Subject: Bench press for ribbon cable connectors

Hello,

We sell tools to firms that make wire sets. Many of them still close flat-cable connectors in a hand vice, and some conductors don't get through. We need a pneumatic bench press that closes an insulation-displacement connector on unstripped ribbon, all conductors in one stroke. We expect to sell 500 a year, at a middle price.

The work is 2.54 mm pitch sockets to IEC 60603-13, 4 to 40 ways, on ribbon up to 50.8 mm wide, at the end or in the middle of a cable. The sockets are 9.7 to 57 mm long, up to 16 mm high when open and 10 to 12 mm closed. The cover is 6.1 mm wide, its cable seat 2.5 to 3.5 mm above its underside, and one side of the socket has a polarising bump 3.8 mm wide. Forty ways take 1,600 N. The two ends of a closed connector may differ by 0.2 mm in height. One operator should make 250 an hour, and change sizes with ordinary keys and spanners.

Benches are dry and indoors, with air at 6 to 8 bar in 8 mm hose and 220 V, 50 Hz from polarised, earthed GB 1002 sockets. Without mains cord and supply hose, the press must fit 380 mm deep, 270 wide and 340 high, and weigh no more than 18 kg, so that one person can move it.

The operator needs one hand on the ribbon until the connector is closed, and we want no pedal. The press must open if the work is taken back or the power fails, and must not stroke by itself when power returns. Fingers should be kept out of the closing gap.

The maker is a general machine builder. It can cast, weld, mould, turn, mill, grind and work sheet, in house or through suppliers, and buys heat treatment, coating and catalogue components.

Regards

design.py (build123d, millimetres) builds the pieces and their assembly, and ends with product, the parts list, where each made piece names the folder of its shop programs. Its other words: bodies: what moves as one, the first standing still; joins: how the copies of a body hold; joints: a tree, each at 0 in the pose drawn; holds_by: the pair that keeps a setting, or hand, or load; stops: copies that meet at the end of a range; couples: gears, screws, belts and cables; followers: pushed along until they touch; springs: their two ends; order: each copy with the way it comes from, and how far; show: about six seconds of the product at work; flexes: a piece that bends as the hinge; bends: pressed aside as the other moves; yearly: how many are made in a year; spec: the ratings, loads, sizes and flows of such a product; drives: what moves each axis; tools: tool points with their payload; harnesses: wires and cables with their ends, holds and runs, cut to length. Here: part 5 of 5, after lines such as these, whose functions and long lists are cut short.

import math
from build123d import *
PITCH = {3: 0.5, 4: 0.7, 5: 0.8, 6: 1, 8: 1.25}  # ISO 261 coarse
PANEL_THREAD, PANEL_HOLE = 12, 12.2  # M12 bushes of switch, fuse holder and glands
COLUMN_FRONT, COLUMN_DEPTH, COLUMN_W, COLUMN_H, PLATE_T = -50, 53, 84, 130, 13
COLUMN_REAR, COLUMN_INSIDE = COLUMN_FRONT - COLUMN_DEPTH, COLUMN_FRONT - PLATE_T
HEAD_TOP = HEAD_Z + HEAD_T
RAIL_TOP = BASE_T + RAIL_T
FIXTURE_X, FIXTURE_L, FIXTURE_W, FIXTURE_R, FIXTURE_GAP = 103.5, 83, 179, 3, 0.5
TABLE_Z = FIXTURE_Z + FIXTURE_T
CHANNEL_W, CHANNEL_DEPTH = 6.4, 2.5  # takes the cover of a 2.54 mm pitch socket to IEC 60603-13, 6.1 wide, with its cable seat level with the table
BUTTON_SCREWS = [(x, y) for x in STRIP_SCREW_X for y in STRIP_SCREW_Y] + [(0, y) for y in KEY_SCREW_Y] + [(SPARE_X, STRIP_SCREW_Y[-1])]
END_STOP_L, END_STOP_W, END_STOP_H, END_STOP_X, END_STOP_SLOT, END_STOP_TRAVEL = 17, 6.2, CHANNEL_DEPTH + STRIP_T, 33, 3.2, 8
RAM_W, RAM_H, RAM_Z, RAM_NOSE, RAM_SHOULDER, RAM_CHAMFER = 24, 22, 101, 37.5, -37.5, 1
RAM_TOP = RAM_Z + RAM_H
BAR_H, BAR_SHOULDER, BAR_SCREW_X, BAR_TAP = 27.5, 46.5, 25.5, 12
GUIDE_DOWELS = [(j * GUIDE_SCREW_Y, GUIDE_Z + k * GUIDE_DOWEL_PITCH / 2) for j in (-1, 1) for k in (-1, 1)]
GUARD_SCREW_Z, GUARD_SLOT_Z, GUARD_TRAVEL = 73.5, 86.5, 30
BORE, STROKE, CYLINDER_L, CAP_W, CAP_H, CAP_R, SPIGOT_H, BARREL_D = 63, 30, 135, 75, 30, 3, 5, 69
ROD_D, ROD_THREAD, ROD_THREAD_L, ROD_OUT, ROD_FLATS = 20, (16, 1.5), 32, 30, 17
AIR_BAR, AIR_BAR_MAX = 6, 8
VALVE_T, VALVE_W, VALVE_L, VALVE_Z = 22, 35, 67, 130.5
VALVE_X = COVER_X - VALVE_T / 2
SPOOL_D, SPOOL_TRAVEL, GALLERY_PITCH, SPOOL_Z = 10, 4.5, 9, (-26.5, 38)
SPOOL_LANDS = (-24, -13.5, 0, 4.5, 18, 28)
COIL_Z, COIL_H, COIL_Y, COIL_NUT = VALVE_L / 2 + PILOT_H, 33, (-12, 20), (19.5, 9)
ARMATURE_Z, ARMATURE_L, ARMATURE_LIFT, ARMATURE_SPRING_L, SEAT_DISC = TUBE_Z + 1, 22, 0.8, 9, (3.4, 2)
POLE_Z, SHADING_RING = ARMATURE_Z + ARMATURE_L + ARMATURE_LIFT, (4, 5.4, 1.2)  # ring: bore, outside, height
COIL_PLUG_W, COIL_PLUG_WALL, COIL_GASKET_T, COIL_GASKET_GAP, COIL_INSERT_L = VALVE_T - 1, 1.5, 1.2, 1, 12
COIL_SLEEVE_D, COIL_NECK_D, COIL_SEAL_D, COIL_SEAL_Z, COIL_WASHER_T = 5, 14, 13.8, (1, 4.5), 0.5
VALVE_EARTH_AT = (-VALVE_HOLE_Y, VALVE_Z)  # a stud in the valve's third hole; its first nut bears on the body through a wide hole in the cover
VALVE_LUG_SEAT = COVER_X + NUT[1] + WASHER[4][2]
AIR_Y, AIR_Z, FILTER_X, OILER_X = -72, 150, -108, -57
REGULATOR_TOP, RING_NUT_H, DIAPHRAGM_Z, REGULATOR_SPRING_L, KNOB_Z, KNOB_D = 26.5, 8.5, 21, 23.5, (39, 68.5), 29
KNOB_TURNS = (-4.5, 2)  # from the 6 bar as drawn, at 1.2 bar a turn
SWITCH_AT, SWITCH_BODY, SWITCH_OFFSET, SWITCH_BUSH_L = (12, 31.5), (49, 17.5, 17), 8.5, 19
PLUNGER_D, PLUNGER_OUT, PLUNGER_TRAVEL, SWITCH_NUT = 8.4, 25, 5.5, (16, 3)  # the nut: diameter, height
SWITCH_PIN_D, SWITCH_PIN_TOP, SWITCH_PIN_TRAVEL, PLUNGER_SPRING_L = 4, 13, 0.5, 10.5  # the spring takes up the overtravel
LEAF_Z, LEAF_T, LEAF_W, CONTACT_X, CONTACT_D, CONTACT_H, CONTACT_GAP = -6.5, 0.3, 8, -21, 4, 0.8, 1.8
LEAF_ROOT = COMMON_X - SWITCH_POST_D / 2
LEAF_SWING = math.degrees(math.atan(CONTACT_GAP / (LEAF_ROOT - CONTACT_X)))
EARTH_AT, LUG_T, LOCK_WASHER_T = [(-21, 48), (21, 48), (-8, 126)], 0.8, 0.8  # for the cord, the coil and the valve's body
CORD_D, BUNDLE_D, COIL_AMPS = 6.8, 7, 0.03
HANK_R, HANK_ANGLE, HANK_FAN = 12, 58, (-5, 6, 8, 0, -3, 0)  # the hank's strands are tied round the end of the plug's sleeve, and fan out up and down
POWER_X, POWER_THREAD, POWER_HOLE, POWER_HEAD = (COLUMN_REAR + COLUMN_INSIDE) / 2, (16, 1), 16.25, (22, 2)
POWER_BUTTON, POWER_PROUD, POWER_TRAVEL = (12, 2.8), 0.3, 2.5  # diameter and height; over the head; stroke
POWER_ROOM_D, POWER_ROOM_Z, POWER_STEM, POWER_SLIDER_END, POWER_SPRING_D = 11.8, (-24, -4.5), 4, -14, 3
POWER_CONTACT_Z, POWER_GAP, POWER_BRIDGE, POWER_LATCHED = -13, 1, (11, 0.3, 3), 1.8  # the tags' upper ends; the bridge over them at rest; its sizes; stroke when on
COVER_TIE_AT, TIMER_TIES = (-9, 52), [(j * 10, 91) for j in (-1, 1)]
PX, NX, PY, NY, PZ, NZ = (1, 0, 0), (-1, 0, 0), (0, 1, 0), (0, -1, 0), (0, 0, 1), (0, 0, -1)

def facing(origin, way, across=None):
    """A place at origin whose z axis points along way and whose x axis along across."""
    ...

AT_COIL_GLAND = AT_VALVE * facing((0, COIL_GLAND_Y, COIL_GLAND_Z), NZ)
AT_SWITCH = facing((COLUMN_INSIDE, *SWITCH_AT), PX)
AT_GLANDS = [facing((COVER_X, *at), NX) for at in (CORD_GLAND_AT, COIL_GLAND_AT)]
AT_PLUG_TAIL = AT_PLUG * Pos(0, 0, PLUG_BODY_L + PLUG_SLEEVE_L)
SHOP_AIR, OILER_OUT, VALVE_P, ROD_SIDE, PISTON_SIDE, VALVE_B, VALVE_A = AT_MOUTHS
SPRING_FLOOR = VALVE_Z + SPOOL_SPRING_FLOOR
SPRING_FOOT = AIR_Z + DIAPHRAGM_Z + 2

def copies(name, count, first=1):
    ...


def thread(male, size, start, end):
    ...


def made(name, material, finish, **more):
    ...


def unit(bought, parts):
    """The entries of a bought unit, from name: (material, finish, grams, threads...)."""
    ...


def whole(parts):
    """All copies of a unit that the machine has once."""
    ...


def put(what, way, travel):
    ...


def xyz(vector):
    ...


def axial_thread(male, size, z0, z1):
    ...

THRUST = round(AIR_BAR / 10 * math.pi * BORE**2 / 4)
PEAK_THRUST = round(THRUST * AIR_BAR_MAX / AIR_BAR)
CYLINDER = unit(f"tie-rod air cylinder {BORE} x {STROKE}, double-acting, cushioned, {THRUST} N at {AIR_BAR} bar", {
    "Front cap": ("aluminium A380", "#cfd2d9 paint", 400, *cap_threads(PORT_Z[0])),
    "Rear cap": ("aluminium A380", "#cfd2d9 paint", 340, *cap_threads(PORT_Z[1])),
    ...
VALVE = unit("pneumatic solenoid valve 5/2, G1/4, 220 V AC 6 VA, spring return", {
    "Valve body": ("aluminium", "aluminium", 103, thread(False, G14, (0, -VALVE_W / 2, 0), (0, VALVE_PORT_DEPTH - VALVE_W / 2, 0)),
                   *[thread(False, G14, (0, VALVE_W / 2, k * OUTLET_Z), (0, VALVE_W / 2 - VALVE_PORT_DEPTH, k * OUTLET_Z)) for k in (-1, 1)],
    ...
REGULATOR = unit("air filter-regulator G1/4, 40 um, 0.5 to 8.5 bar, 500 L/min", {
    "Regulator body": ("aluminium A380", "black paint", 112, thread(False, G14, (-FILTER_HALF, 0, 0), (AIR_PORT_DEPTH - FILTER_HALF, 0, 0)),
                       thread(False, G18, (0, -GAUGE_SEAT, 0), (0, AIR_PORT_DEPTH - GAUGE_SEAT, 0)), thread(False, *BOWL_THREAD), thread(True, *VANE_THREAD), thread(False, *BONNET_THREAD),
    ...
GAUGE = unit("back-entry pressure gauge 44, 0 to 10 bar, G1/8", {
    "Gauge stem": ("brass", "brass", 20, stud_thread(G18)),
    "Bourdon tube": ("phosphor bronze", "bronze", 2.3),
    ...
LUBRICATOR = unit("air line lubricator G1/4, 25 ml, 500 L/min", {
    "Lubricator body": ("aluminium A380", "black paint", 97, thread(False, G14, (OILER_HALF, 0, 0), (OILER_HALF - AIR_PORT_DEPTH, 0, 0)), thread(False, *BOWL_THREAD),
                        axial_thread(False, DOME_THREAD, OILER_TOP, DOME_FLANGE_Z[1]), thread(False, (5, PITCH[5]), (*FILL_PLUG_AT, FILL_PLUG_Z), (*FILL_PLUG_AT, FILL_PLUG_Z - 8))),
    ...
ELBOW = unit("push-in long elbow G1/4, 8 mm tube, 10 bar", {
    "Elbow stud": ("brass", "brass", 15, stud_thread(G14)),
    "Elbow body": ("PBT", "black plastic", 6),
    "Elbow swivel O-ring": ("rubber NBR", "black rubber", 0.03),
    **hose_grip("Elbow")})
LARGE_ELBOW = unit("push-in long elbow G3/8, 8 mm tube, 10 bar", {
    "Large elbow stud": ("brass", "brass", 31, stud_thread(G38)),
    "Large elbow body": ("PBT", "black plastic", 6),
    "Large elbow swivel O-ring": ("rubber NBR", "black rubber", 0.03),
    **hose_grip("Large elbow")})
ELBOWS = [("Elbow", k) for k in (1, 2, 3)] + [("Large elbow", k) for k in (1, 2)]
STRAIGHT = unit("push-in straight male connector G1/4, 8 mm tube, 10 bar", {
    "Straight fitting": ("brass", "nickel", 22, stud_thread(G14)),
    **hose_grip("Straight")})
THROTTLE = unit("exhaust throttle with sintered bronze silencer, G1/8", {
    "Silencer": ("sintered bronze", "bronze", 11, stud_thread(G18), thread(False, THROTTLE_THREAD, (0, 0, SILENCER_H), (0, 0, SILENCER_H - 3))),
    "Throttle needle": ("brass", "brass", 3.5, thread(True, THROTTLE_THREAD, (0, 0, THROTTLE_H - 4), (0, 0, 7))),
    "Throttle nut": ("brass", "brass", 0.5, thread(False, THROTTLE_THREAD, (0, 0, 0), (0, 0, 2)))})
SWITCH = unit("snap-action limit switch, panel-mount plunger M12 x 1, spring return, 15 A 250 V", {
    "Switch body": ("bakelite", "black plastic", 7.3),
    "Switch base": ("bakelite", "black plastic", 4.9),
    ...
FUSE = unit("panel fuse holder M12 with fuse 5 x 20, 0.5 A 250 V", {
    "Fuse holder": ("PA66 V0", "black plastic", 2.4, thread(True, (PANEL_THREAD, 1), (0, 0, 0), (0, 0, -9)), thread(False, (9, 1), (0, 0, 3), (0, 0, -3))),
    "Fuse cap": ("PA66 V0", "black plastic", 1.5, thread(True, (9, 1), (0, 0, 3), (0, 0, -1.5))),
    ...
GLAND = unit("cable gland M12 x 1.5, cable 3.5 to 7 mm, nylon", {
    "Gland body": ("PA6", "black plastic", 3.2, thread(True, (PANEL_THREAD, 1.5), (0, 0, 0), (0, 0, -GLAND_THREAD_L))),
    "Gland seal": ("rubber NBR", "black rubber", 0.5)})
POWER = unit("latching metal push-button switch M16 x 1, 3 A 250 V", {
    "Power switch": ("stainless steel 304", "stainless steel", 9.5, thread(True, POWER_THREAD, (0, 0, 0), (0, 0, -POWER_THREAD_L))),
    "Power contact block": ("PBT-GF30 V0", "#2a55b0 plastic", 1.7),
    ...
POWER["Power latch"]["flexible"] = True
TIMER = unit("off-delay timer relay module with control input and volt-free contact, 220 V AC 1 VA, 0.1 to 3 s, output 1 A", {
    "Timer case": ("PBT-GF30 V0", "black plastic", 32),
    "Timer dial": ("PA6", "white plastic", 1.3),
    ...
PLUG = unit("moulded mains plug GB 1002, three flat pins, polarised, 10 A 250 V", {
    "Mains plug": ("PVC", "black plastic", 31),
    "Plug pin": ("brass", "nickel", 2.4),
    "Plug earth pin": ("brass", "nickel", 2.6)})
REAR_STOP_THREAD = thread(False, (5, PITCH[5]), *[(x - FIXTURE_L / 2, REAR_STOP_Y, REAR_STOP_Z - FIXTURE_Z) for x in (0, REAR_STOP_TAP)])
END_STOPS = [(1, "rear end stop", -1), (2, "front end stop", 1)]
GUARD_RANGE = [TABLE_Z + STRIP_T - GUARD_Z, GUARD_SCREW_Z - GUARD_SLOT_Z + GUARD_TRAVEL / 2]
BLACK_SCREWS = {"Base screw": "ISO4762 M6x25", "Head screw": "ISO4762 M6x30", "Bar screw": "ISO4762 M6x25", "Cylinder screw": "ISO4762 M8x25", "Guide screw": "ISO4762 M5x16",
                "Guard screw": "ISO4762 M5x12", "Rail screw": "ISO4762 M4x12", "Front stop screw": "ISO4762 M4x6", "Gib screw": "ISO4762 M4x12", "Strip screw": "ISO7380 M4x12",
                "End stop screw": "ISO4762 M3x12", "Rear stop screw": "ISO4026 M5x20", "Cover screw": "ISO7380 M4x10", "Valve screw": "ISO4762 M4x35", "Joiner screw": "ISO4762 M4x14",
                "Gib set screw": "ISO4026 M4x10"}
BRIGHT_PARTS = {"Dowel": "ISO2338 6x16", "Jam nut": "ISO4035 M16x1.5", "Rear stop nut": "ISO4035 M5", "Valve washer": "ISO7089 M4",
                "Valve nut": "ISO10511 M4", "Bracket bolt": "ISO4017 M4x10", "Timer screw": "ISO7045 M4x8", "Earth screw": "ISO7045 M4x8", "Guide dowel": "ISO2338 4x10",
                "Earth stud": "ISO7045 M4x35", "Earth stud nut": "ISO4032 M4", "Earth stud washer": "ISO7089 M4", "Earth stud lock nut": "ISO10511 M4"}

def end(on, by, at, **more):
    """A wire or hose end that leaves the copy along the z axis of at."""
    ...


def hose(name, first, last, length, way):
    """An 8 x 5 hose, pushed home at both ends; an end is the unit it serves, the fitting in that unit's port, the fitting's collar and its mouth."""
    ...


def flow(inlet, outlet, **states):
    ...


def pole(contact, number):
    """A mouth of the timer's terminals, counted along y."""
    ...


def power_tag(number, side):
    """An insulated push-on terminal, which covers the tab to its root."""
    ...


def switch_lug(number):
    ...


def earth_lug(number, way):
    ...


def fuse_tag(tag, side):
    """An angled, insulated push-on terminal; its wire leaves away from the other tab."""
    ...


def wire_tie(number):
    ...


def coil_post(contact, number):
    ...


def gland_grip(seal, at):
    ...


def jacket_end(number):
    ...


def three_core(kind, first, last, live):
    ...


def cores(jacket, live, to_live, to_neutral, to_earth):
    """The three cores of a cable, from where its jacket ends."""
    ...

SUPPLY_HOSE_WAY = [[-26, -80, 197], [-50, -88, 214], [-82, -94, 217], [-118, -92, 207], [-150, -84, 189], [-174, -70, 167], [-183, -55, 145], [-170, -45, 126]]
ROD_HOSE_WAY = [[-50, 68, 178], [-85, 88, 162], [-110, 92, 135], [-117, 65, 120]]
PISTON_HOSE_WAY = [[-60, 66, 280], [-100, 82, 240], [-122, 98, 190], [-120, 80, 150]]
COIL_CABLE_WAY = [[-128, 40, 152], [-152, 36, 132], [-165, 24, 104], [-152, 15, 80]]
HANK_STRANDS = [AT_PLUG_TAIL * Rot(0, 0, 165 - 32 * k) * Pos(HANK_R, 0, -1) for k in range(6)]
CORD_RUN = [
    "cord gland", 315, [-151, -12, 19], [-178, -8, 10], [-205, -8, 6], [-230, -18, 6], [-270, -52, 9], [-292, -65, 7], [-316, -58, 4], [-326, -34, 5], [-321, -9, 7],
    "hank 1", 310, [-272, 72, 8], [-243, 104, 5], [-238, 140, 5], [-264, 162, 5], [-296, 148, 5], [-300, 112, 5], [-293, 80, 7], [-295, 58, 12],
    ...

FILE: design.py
# Supply: 220 V AC from the plug, 32 mA. The loads are the 6 VA valve coil and the 1 VA timer.
# L, which the polarised plug keeps live: cord, 0.5 A fuse, power button, timer. N: cord, timer. Cord, coil and valve body each have an earth screw in the front plate.
# The coil is fed through the limit switch's open contact and the timer's contact in series: the ram rises at once when the plunger is let go or the fixture is drawn back.
# With the fixture out, the switch's closed contact feeds the timer's control input and keeps its contact made; it opens the set time after the switch has gone over, and the ram rises by itself.
# If the power comes on with the fixture in, the timer's contact is open: the fixture must be drawn out and pushed in again.
# The wires from the cover rise in two loops behind the timer, long enough to lay the cover on the bench.
# Air: 6 to 8 bar at the inlet elbow. Valve port A feeds the piston side, port B the rod side.
HARNESSES = [
    {"name": "Wiring", "after": "Mains plug-1",
     "ends": {
         "plug": end("Mains plug-1", "mould", AT_PLUG_TAIL),
         "coil": {"by": "strip", "at": xyz((AT_COIL_GLAND * Pos(0, 0, -COIL_PLUG_WALL)).position), "along": list(PZ)},
         "coil L": coil_post("Coil plug contact-1", 1), "coil N": coil_post("Coil plug contact-2", 2), "coil PE": coil_post("Coil plug earth contact-1", 3),
         "cord": jacket_end(1), "coil cable": jacket_end(2),
         "control": pole("Timer contact-1", 1), "timer N": pole("Timer neutral contact-1", 2), "load N": pole("Timer neutral contact-1", 3),
         "feed": pole("Timer contact-2", 4), "load L": pole("Timer contact-3", 5), "timer L": pole("Timer live contact-1", 6), "switch L": pole("Timer live contact-1", 7),
         "power in": power_tag(1, -1), "power out": power_tag(2, 1),
         "fuse in": fuse_tag("Fuse tag-1", 1), "fuse out": fuse_tag("Fuse side tag-1", -1), "common": switch_lug(1), "open contact": switch_lug(2), "closed contact": switch_lug(3),
         "earth": earth_lug(1, PY), "coil earth": earth_lug(2, NY), "bond": earth_lug(3, PY),
         "valve earth": end("Earth stud-1", "ring M4", facing((VALVE_LUG_SEAT, *VALVE_EARTH_AT), NZ), row=list(PX))},
     "holds": {**{f"hank {k}": {"tie": "Mains plug-1", "at": xyz(at.position), "along": xyz(Vector(PX).rotate(Axis.Y, tilt).rotate(Axis.Z, HANK_ANGLE))}
                  for k, (at, tilt) in enumerate(zip(HANK_STRANDS, HANK_FAN), 1)},
               "plug gland": {"by": "Coil plug seal-1", "at": xyz((AT_COIL_GLAND * Pos(0, 0, sum(COIL_SEAL_Z) / 2)).position), "along": list(NZ)},
               "cord gland": gland_grip("Gland seal-1", AT_GLANDS[0]), "coil gland": gland_grip("Gland seal-2", AT_GLANDS[1]),
               "cover tie": wire_tie(1), "mains tie": wire_tie(2), "coil tie": wire_tie(3)},
     "runs": [
         ["cord", 22, *CORD_RUN],
         ["coil", COIL_PLUG_WALL + sum(COIL_SEAL_Z) / 2, "plug gland", 176, *COIL_CABLE_WAY, "coil gland", 22, "coil cable"],
         ["coil", 20.5, "coil L"], ["coil", 20.5, "coil N"], ["coil", 31, [-122, 44, 197], "coil PE"],
         ["cord", 35, [-92, -11, 36], "cover tie"], ["cover tie", 58, [-92, -11, 66], [-89, -16, 78], [-82, -22, 83], "fuse in"],
         ["fuse out", 52, [-78, -23, 56], [-88, -24, 48], [-96, -18, 42], [-96, -10, 46], "cover tie"],
         ["valve earth", 102, [-100, 7, 100], [-100, 5.5, 78], [-98, 5, 50], [-97, -2, 42], [-96, -8, 46], "cover tie"],
         {"via": ["cover tie", 135, [-97, -9, 75], [-98, -20, 100], [-97, -24, 120], [-88, -21, 131], [-83, -12, 120], [-86, -10, 100], "mains tie"], "cover": "ties"},
         {"via": ["coil cable", 125, [-92, 21, 82], [-96, 24, 100], [-96, 24, 122], [-87, 23, 137], [-84, 16, 122], [-86, 11, 100], "coil tie"], "cover": "ties"},
         ["mains tie", 50, [-87, -9, 80], [-89, 0, 73], [-87, 9, 80], "coil tie"],
         ["coil tie", 37, [-86, 7, 103], "power in"], ["coil tie", 34, [-86, 9, 103], "power out"], ["coil tie", 54, [-84, 10, 110], [-76, 12, 124], "bond"],
         ["mains tie", 54, [-83, -10, 68], [-75, -10, 54], "timer N"], ["mains tie", 80, [-88, -5, 62], [-84, -4, 47], [-70, -3, 45], "earth"],
         ["coil tie", 60, [-82, 4, 73], [-80, -4, 62], [-74, -5, 54], "load N"], ["coil tie", 54, [-82, 7, 68], [-75, 5, 55], "load L"],
         ["coil tie", 54, [-82, 12, 68], [-75, 11, 55], "timer L"], ["coil tie", 80, [-89, 10, 62], [-84, 11, 47], [-71, 4, 45], "coil earth"],
         ["switch L", 28, "common"], ["open contact", 28, "feed"], ["closed contact", 26, "control"]],
     "wires": [
         *cores("cord", "L", "fuse in", "timer N", "earth"),
         ["L fused", "fuse out.1", "power in.1", "0.75 mm2 brown", COIL_AMPS], ["L on", "power out.1", "timer L.1", "0.75 mm2 red", COIL_AMPS],
         ["L on", "switch L.1", "common.1", "0.75 mm2 red", COIL_AMPS], ["L pressed", "open contact.1", "feed.1", "0.75 mm2 red", COIL_AMPS],
         ["L ready", "closed contact.1", "control.1", "0.75 mm2 red", COIL_AMPS], ["PE", "bond.1", "valve earth.1", "0.75 mm2 green-yellow"],
         *cores("coil cable", "L timed", "load L", "load N", "coil earth"), *cores("coil", "L timed", "coil L", "coil N", "coil PE")],
     "cables": [three_core("3x0.75 black mains cord", "plug", "cord", "L"), three_core("3x0.75 black cable", "coil", "coil cable", "L timed")]},
    hose("Supply hose", ("Lubricator body-1", "Elbow body-2", "Elbow collar-2", OILER_OUT), ("Valve body-1", "Elbow body-3", "Elbow collar-3", VALVE_P), 280, SUPPLY_HOSE_WAY),
    hose("Rod side hose", ("Front cap-1", "Large elbow body-1", "Large elbow collar-1", ROD_SIDE), ("Valve body-1", "Straight fitting-1", "Straight collar-1", VALVE_B), 185, ROD_HOSE_WAY),
    hose("Piston side hose", ("Rear cap-1", "Large elbow body-2", "Large elbow collar-2", PISTON_SIDE), ("Valve body-1", "Straight fitting-2", "Straight collar-2", VALVE_A), 225, PISTON_HOSE_WAY),
]

product = {
    "name": "Pneumatic press for IDC ribbon cable connectors",
    "yearly": 500,
    "pieces": {
        **made("Base plate", "mild steel S235", "chrome"),
        **made("Side plate", "mild steel S235", "chrome"),
        **made("Front plate", "mild steel S235", "chrome"),
        **made("Head plate", "mild steel S235", "chrome"),
        **made("Rear cover", "phenolic laminate", "#7a2a22 plastic"),
        **made("Air bracket", "steel DC01", "black paint"),
        **made("Ram block", "steel C45", "chrome", threads=[thread(False, ROD_THREAD, (0, 0, RAM_H), (0, 0, 0))]),
        **made("Press bar", "steel C45", "chrome"),
        **made("Ram guide", "steel C45", "chrome"),
        **made("Guard", "PC", "clear"),
        **made("Rail", "steel C45", "chrome"),
        **made("Fixture body", "phenolic laminate", "#cf6a3c plastic", threads=[REAR_STOP_THREAD]),
        **made("Gib", "acetal (POM)", "white plastic"),
        **made("Cable guide", "stainless steel 304", "stainless steel"),
        **made("Key plate", "stainless steel 304", "stainless steel"),
        **made("Wide key plate", "stainless steel 304", "stainless steel"),
        **made("End stop", "stainless steel 304", "stainless steel"),
        **made("Gib nut", "stainless steel 304", "stainless steel"),
        **CYLINDER, **VALVE, **REGULATOR, **GAUGE, **LUBRICATOR, **ELBOW, **LARGE_ELBOW, **STRAIGHT, **SWITCH, **FUSE, **GLAND, **POWER, **TIMER, **PLUG, **THROTTLE,
        **unit("knurled switch nut M12 x 1, 16 across", {"Switch nut": ("brass", "nickel", 2, axial_thread(False, (PANEL_THREAD, 1), 0, SWITCH_NUT[1]))}),
        **unit("panel nut M16 x 1, 18 across flats", {"Power nut": ("brass", "nickel", 2.4, thread(False, POWER_THREAD, (0, 0, 0), (0, 0, 3)))}),
        **unit("panel nut M12 x 1, 14 across flats", {"Fuse nut": ("PA6", "black plastic", 0.2, thread(False, (PANEL_THREAD, 1), (0, 0, 0), (0, 0, 3)))}),
        **unit("locknut M12 x 1.5, nylon", {"Gland nut": ("PA6", "black plastic", 0.6, thread(False, (PANEL_THREAD, 1.5), (0, 0, 0), (0, 0, 4)))}),
        **unit("toothed lock washer DIN 6797 A 4.3", {name: ("spring steel", "zinc steel", 0.2) for name in ("Earth lock washer", "Valve lock washer", "Earth stud lock washer")}),
        **unit("large or penny washer ISO7093 M5, 15 x 1, zinc steel", {"Guard washer": ("mild steel", "zinc steel", 1.2)}),
        **unit("self-adhesive cable tie mount 12.5 x 12.5, nylon", {"Tie mount": ("PA6", "white plastic", 0.3)}),
        **unit("self-adhesive polyester insulating pad 36 x 36 x 0.5", {"Switch liner": ("PET", "white plastic", 0.9)}),
        **unit("nylon sealing washer for G1/8, 1 thick", {"Gauge sealing ring": ("PA6", "white plastic", 0.04), "Exhaust sealing ring": ("PA6", "white plastic", 0.09)}),
        **unit("nylon sealing washer for G1/4, 1 thick", {"Sealing ring": ("PA6", "white plastic", 0.1)}),
        **unit("nylon sealing washer for G3/8, 1 thick", {"Large sealing ring": ("PA6", "white plastic", 0.14)}),
        "Home magnet": {"bought": "MAGNET 8x15", "material": "NdFeB N35", "finish": "nickel"},
        "Joint O-ring": {"bought": "ORING 10x2", "material": "rubber NBR", "finish": "black rubber"},
        **{name: {"bought": size, "finish": "blackened steel"} for name, size in BLACK_SCREWS.items()},
        **{name: {"bought": size, "finish": "zinc steel"} for name, size in BRIGHT_PARTS.items()},
    },
    "bodies": {
        "frame": ["Base plate-1"],
        # Turning the rod in the ram block sets the closed height, 10 over the channel's floor as drawn, from 8.5 to 14; locked by the jam nut, they stand as one body
        "ram": ["Ram block-1", "Press bar-1", *copies("Bar screw", 2), "Jam nut-1", "Piston rod-1", "Piston-1", *copies("Piston seal", 2), "Wear ring-1", "Piston magnet-1",
                "Piston O-ring-1", "Cushion sleeve-1", "Piston nut-1"],
        # Cable guides and key plates are set in their slots, one gib and the rear stop by their screws; clamped, they stand as one body with the fixture
        "fixture": ["Fixture body-1", *copies("Gib", 2), *copies("Gib screw", 4), *copies("Cable guide", 4), "Key plate-1", "Wide key plate-1", *copies("Strip screw", len(BUTTON_SCREWS)),
                    *copies("Gib nut", 4), *copies("Gib set screw", 4), *copies("End stop screw", 2), "Rear stop screw-1", "Rear stop nut-1", "Home magnet-1"],
        **{name: [f"End stop-{k}"] for k, name, i in END_STOPS},
        "guard": ["Guard-1"],
        "plunger": ["Switch plunger-1", "Plunger spring-1"],
        "switch pin": ["Switch pin-1"],
        "switch leaf": ["Switch leaf-1"],
        "power button": ["Power button-1", "Power slider-1", "Power bridge-1"],
        "spool": ["Valve spool-1", *copies("Spool O-ring", len(SPOOL_LANDS)), "Pilot piston-1", "Pilot O-ring-1"],
        "armature": ["Armature-1", *copies("Seat disc", 2)],
        "knob": ["Regulator knob-1", "Regulator spindle-1"],
        "spring seat": ["Regulator spring seat-1"],
    },
    "joins": [
        *[[f"Dowel-{k + upper}", f"Side plate-{k}", "press"] for k in (1, 2) for upper in (0, 2)],
        *[[dowel, "Front plate-1", "press"] for dowel in copies("Guide dowel", len(GUIDE_DOWELS))],
        ["Home magnet-1", "Fixture body-1", "glue"],
        *[[f"{name} ring-{k}", f"{name} body-{k}", "press"] for name, k in ELBOWS],
        *[[f"{name} collar-{k}", f"{name} ring-{k}", "snap"] for name, k in ELBOWS],
        *[[f"Straight ring-{k}", f"Straight fitting-{k}", "press"] for k in (1, 2)],
        *[[f"Straight collar-{k}", f"Straight ring-{k}", "snap"] for k in (1, 2)],
        ["Switch liner-1", "Side plate-2", "glue"],
        ["Tie mount-1", "Rear cover-1", "glue"],
        *[[mount, "Timer case-1", "glue"] for mount in copies("Tie mount", len(TIMER_TIES), 2)],
        ["Regulator spindle-1", "Regulator knob-1", "press"],
        ["Gauge window-1", "Gauge case-1", "press"],
        ["Gauge pointer-1", "Gauge movement-1", "press"],
        ["Bourdon tube-1", "Gauge stem-1", "solder"],
        *[[tag, "Fuse holder-1", "press"] for tag in ("Fuse tag-1", "Fuse side tag-1")],
    ],

    "joints": [
        {"name": "ram", "type": "slide", "on": "frame", "moves": "ram", "at": [0, 0, RAM_TOP], "axis": [0, 0, -1], "range": [0, STROKE]},
        {"name": "fixture", "type": "slide", "on": "frame", "moves": "fixture", "at": [FIXTURE_X, 0, RAIL_TOP], "axis": [-1, 0, 0], "range": [0, FIXTURE_X], "holds_by": "hand"},
        # With its screw moved from hole to hole an end stop goes 32 in all; the range is that of one hole
        *[{"name": name, "type": "slide", "on": "fixture", "moves": name, "at": [FIXTURE_X + i * END_STOP_X, 0, TABLE_Z], "axis": [i, 0, 0],
           "range": [-END_STOP_TRAVEL / 2, END_STOP_TRAVEL / 2], "holds_by": [f"End stop screw-{k}", f"End stop-{k}"]} for k, name, i in END_STOPS],
        # For work the guard is lowered until it just clears the open socket
        {"name": "guard", "type": "slide", "on": "frame", "moves": "guard", "at": [COLUMN_FRONT, 0, GUARD_SCREW_Z], "axis": [0, 0, 1], "range": GUARD_RANGE,
         "holds_by": ["Guard washer-1", "Guard-1"]},
        {"name": "plunger", "type": "slide", "on": "frame", "moves": "plunger", "at": [COLUMN_FRONT, *SWITCH_AT], "axis": [-1, 0, 0], "range": [0, PLUNGER_TRAVEL]},
        {"name": "overtravel", "type": "slide", "on": "plunger", "moves": "switch pin", "at": [COLUMN_FRONT, *SWITCH_AT], "axis": [1, 0, 0], "range": [0, PLUNGER_TRAVEL]},
        {"name": "contact", "type": "hinge", "on": "frame", "moves": "switch leaf", "at": xyz((AT_SWITCH * Pos(LEAF_ROOT, 0, LEAF_Z)).position), "axis": [0, 0, -1],
         "range": [0, LEAF_SWING], "flexes": "Switch leaf-1"},
        {"name": "power", "type": "slide", "on": "frame", "moves": "power button", "at": [POWER_X, 0, HEAD_TOP], "axis": [0, 0, -1], "range": [0, POWER_TRAVEL]},
        {"name": "spool", "type": "slide", "on": "frame", "moves": "spool", "at": [VALVE_X, 0, VALVE_Z], "axis": [0, 0, -1], "range": [0, SPOOL_TRAVEL]},
        {"name": "armature", "type": "slide", "on": "frame", "moves": "armature", "at": [VALVE_X, 0, VALVE_Z + COIL_Z], "axis": [0, 0, 1], "range": [0, ARMATURE_LIFT]},
        {"name": "pressure", "type": "hinge", "on": "frame", "moves": "knob", "at": [FILTER_X, AIR_Y, AIR_Z + KNOB_Z[1]], "axis": [0, 0, -1],
         "range": [360 * turns for turns in KNOB_TURNS], "holds_by": ["Regulator spindle-1", "Regulator bonnet-1"]},
        {"name": "spring seat", "type": "slide", "on": "frame", "moves": "spring seat", "at": [FILTER_X, AIR_Y, SPRING_FOOT + REGULATOR_SPRING_L], "axis": [0, 0, -1],
         "range": [PITCH[6] * turns for turns in KNOB_TURNS]},
    ],
    "stops": [
        {"joint": "ram", "at": 0, "between": ["Piston-1", "Rear cap-1"]},
        {"joint": "ram", "at": STROKE, "between": ["Piston-1", "Front cap-1"]},
        {"joint": "fixture", "at": 0, "between": ["Fixture body-1", "Front stop screw-1"]},
        {"joint": "fixture", "at": FIXTURE_X, "between": ["Rear stop screw-1", "Front plate-1"]},
        *[{"joint": name, "at": j * END_STOP_TRAVEL / 2, "between": [f"End stop-{k}", f"End stop screw-{k}"]} for k, name, i in END_STOPS for j in (-1, 1)],
        {"joint": "guard", "at": GUARD_RANGE[0], "between": ["Guard-1", "Fixture body-1"]},
        {"joint": "guard", "at": GUARD_RANGE[1], "between": ["Guard-1", "Guard screw-1"]},
        *[{"joint": "plunger", "at": at, "between": ["Switch plunger-1", "Switch bush-1"]} for at in (0, PLUNGER_TRAVEL)],
        {"joint": "contact", "at": 0, "between": ["Switch leaf-1", "Switch closed contact-1"]},
        {"joint": "contact", "at": LEAF_SWING, "between": ["Switch leaf-1", "Switch open contact-1"]},
        {"joint": "power", "at": 0, "between": ["Power slider-1", "Power contact block-1"]},
        {"joint": "power", "at": POWER_TRAVEL, "between": ["Power button-1", "Power contact block-1"]},
        {"joint": "spool", "at": 0, "between": ["Pilot piston-1", "Valve pilot block-1"]},
        {"joint": "spool", "at": SPOOL_TRAVEL, "between": ["Pilot piston-1", "Valve body-1"]},
        {"joint": "armature", "at": 0, "between": ["Seat disc-1", "Valve pilot block-1"]},
        {"joint": "armature", "at": ARMATURE_LIFT, "between": ["Armature-1", "Armature tube-1"]},
    ],
    "couples": [{"follows": "spring seat", "drive": "pressure", "ratio": PITCH[6] / 360, "left": True, "between": ["Regulator spring seat-1", "Regulator spindle-1"]}],
    "followers": [
        {"joint": "plunger", "between": ["Switch plunger-1", "Fixture body-1"], "toward": -1},
        {"joint": "overtravel", "between": ["Switch pin-1", "Switch bush-1"], "toward": -1},
        {"joint": "contact", "between": ["Switch leaf-1", "Switch pin-1"], "toward": -1},
    ],
    "bends": [["Power latch-1", "Power slider-1"]],
    "springs": [
        {"copy": "Spool spring-1", "from": ["frame", [VALVE_X, 0, SPRING_FLOOR]], "to": ["spool", [VALVE_X, 0, VALVE_Z + SPOOL_Z[0]]]},
        {"copy": "Armature spring-1", "from": ["armature", [VALVE_X, 0, VALVE_Z + POLE_Z - ARMATURE_SPRING_L]], "to": ["frame", [VALVE_X, 0, VALVE_Z + POLE_Z]]},
        {"copy": "Plunger spring-1", "from": ["switch pin", [COLUMN_INSIDE + SWITCH_PIN_TOP, *SWITCH_AT]], "to": ["plunger", [COLUMN_INSIDE + SWITCH_PIN_TOP + PLUNGER_SPRING_L, *SWITCH_AT]]},
        {"copy": "Power spring-1", "from": ["frame", [POWER_X, 0, HEAD_TOP + POWER_ROOM_Z[0]]], "to": ["power button", [POWER_X, 0, HEAD_TOP + POWER_SLIDER_END]]},
        {"copy": "Regulator spring-1", "from": ["frame", [FILTER_X, AIR_Y, SPRING_FOOT]], "to": ["spring seat", [FILTER_X, AIR_Y, SPRING_FOOT + REGULATOR_SPRING_L]]},
    ],
    "drives": [
        {"joint": "ram", "by": ["Barrel-1", "Piston-1"], "rated": THRUST, "peak": PEAK_THRUST, "speed": 100, "brake": False},
        {"joint": "spool", "by": ["Valve pilot block-1", "Pilot piston-1"], "rated": 100, "peak": 135, "speed": 90, "brake": False},  # pilot air on the 15 mm piston
        {"joint": "armature", "by": ["Armature tube-1", "Armature-1"], "rated": 4, "peak": 8, "speed": 80, "brake": False},  # the 6 VA solenoid
    ],
    "tools": [{"on": "Press bar-1", "at": [0, 0, RAM_Z - BAR_H], "payload_kg": 0}, {"on": "Fixture body-1", "at": [FIXTURE_X, 0, TABLE_Z - CHANNEL_DEPTH], "payload_kg": 0.2}],
    "harnesses": HARNESSES,
    "order": [
        {"put": ["Base plate-1"]},
        *[step for k in (1, 2) for step in (
            {"group": f"column side {k}", "steps": [{"put": [f"Side plate-{k}"]}, put(f"Dowel-{k}", NZ, 20), put(f"Dowel-{k + 2}", PZ, 20)]},
            put(f"@column side {k}", PZ, 20))],
        put("Switch liner-1", NY, 10),
        {"group": "column front", "steps": [
            {"put": ["Front plate-1"]},
            put(copies("Guide dowel", len(GUIDE_DOWELS)), PX, 15),
            put(whole(SWITCH), NX, 30),
            put("Switch nut-1", PX, 20),
            put(whole(TIMER), NX, 20),
            put(copies("Timer screw", 2), NX, 25),
            put(copies("Tie mount", len(TIMER_TIES), 2), NX, 10),
            put(copies("Earth lock washer", len(EARTH_AT)), NX, 10),
            put(copies("Earth screw", len(EARTH_AT)), NX, 15),
            put(copies("Ram guide", 2), PX, 20),
            put(copies("Guide screw", 4), PX, 25)]},
        put("@column front", PX, 70),
        put(copies("Base screw", 6), NZ, 35),
        put("Rail-1", PX, 210),
        put(copies("Rail screw", 3), PZ, 18),
        {"group": "ram", "steps": [
            {"put": ["Press bar-1"]},
            put("Ram block-1", PZ, 20),
            put(copies("Bar screw", 2), PZ, 35)]},
        {"group": "head", "steps": [
            {"put": ["Head plate-1"]},
            put(whole(POWER), PZ, 40),
            put("Power nut-1", NZ, 35),
            put(whole(CYLINDER), PZ, 70),
            put(copies("Cylinder screw", 4), NZ, 40),
            put(copies("Large sealing ring", 2), PY, 10),
            *[put([f"{name}-{k}" for name in LARGE_ELBOW], PY, 15) for k in (1, 2)],
            put("Jam nut-1", NZ, 30),
            put("@ram", NZ, 25)]},  # the rod is turned into it by its flats
        put("@head", PZ, 90),
        put(copies("Head screw", 6), PZ, 40),
        {"group": "fixture", "steps": [
            {"put": ["Fixture body-1"]},
            put("Home magnet-1", NX, 15),
            put(copies("Gib", 2), NZ, 15),
            put(copies("Gib nut", 4), NZ, 10),
            put(copies("Gib screw", 4), PZ, 25),
            put("Rear stop screw-1", NX, 20),
            put("Rear stop nut-1", NX, 15)]},
        put("@fixture", PX, 105),
        put(copies("Gib set screw", 2), PY, 40),  # they push the gib over until the fixture runs without shake; its own screws are then tightened from above
        put(copies("Gib set screw", 2, 3), PY, 30),
        put(copies("Front stop screw", 2), PZ, 25),
        put(copies("End stop", 2), PZ, 10),
        put(copies("End stop screw", 2), PZ, 15),
        put(copies("Cable guide", 4), PZ, 10),
        put("Key plate-1", PZ, 10),
        put("Wide key plate-1", PZ, 10),
        put(copies("Strip screw", len(BUTTON_SCREWS)), PZ, 20),
        put("Air bracket-1", NY, 20),
        put(copies("Bracket bolt", 2), NY, 15),
        {"group": "filter", "steps": [
            {"put": whole(REGULATOR)},
            put("Joint O-ring-1", PX, 10),
            put("Gauge sealing ring-1", NY, 10),
            put(whole(GAUGE), NY, 15),
            put("Sealing ring-1", NX, 10),
            put([f"{name}-1" for name in ELBOW], NX, 15)]},
        put("@filter", NX, 40),
        {"group": "lubricator", "steps": [
            {"put": whole(LUBRICATOR)},
            put("Joint O-ring-2", NX, 10),
            put("Sealing ring-2", PX, 10),
            put([f"{name}-2" for name in ELBOW], PX, 15)]},
        {"put": ["@lubricator"], "path": [[1, 0, 0], [0, -60, 0]]},
        put(copies("Joiner screw", 2), PX, 20),
        put(whole(PLUG), PZ, 20),
        {"group": "cover", "steps": [
            {"put": whole(VALVE)},
            put("Earth stud lock washer-1", NX, 10),
            put("Earth stud-1", NX, 40),
            put("Earth stud nut-1", PX, 15),  # tightened before the cover goes on
            put(copies("Exhaust sealing ring", 2), NY, 10),
            *[put([f"{name}-{k}" for name in THROTTLE], NY, 15) for k in (1, 2)],
            put("Sealing ring-3", NY, 10),
            put([f"{name}-3" for name in ELBOW], NY, 15),
            put(copies("Sealing ring", 2, 4), PY, 10),
            *[put([f"{name}-{k}" for name in STRAIGHT], PY, 15) for k in (1, 2)],
            put("Rear cover-1", PX, 15),
            put("Tie mount-1", PX, 10),
            put(copies("Valve lock washer", 2), NX, 10),
            put(copies("Valve screw", 2), NX, 40),
            put(copies("Valve washer", 2), PX, 10),
            put(copies("Valve nut", 2), PX, 10),
            *[put(copy, PX, 10) for copy in ("Earth stud washer-1", "Earth stud lock washer-2", "Earth stud lock nut-1")],
            *[put([f"{name}-{k}" for name in GLAND], NX, 15) for k in (1, 2)],
            put(copies("Gland nut", 2), PX, 10),
            put(whole(FUSE), NX, 30),
            put("Fuse nut-1", PX, 30)]},
        put("@cover", NX, 45),
        put(copies("Cover screw", 4), NX, 15),
        put("Guard-1", PX, 120),
        put(copies("Guard washer", 2), PX, 10),
        put(copies("Guard screw", 2), PX, 20),
    ],
    "show": [
        {"move": {"power": POWER_TRAVEL}, "seconds": 0.2},
        {"move": {"power": POWER_LATCHED}, "seconds": 0.2},
        {"move": {"fixture": FIXTURE_X}, "seconds": 1.5},
        {"move": {"armature": ARMATURE_LIFT}, "seconds": 0.1},
        {"move": {"spool": SPOOL_TRAVEL}, "seconds": 0.1},
        {"move": {"ram": STROKE}, "seconds": 1},
        {"move": {"ram": STROKE}, "seconds": 0.5},
        {"move": {"armature": 0}, "seconds": 0.1},
        {"move": {"spool": 0}, "seconds": 0.1},
        {"move": {"ram": 0}, "seconds": 1},
        {"move": {"fixture": 0}, "seconds": 1.5},
    ],
    "spec": {
        "grams": 15700,
        "size": [None, None, HEAD_TOP + CYLINDER_L],
        "volts": 220, "watts": 7,
        "work": [{"drive": "ram", "by": "fluid", "out": "ram", "travel": STROKE, "newtons": THRUST, "rated": THRUST}],
        "loads": [
            {"on": "Press bar-1", "newtons": PEAK_THRUST, "way": [0, 0, 1], "at": [0, 0, RAM_Z - BAR_H]},
            {"on": "Fixture body-1", "newtons": PEAK_THRUST, "way": [0, 0, -1], "at": [FIXTURE_X, 0, TABLE_Z - CHANNEL_DEPTH]},
            {"in": "Barrel-1", "bar": AIR_BAR_MAX}],
        "flows": [
            flow(SHOP_AIR, OILER_OUT),
            flow(VALVE_P, VALVE_A, open={"spool": SPOOL_TRAVEL}, shut={"spool": 0}),
            flow(VALVE_P, VALVE_B, open={"spool": 0}, shut={"spool": SPOOL_TRAVEL})],
        "mates": [["Elbow collar-1", "push-in 8", xyz(SHOP_AIR.position), xyz(SHOP_AIR.z_axis.direction)]],
    },
}
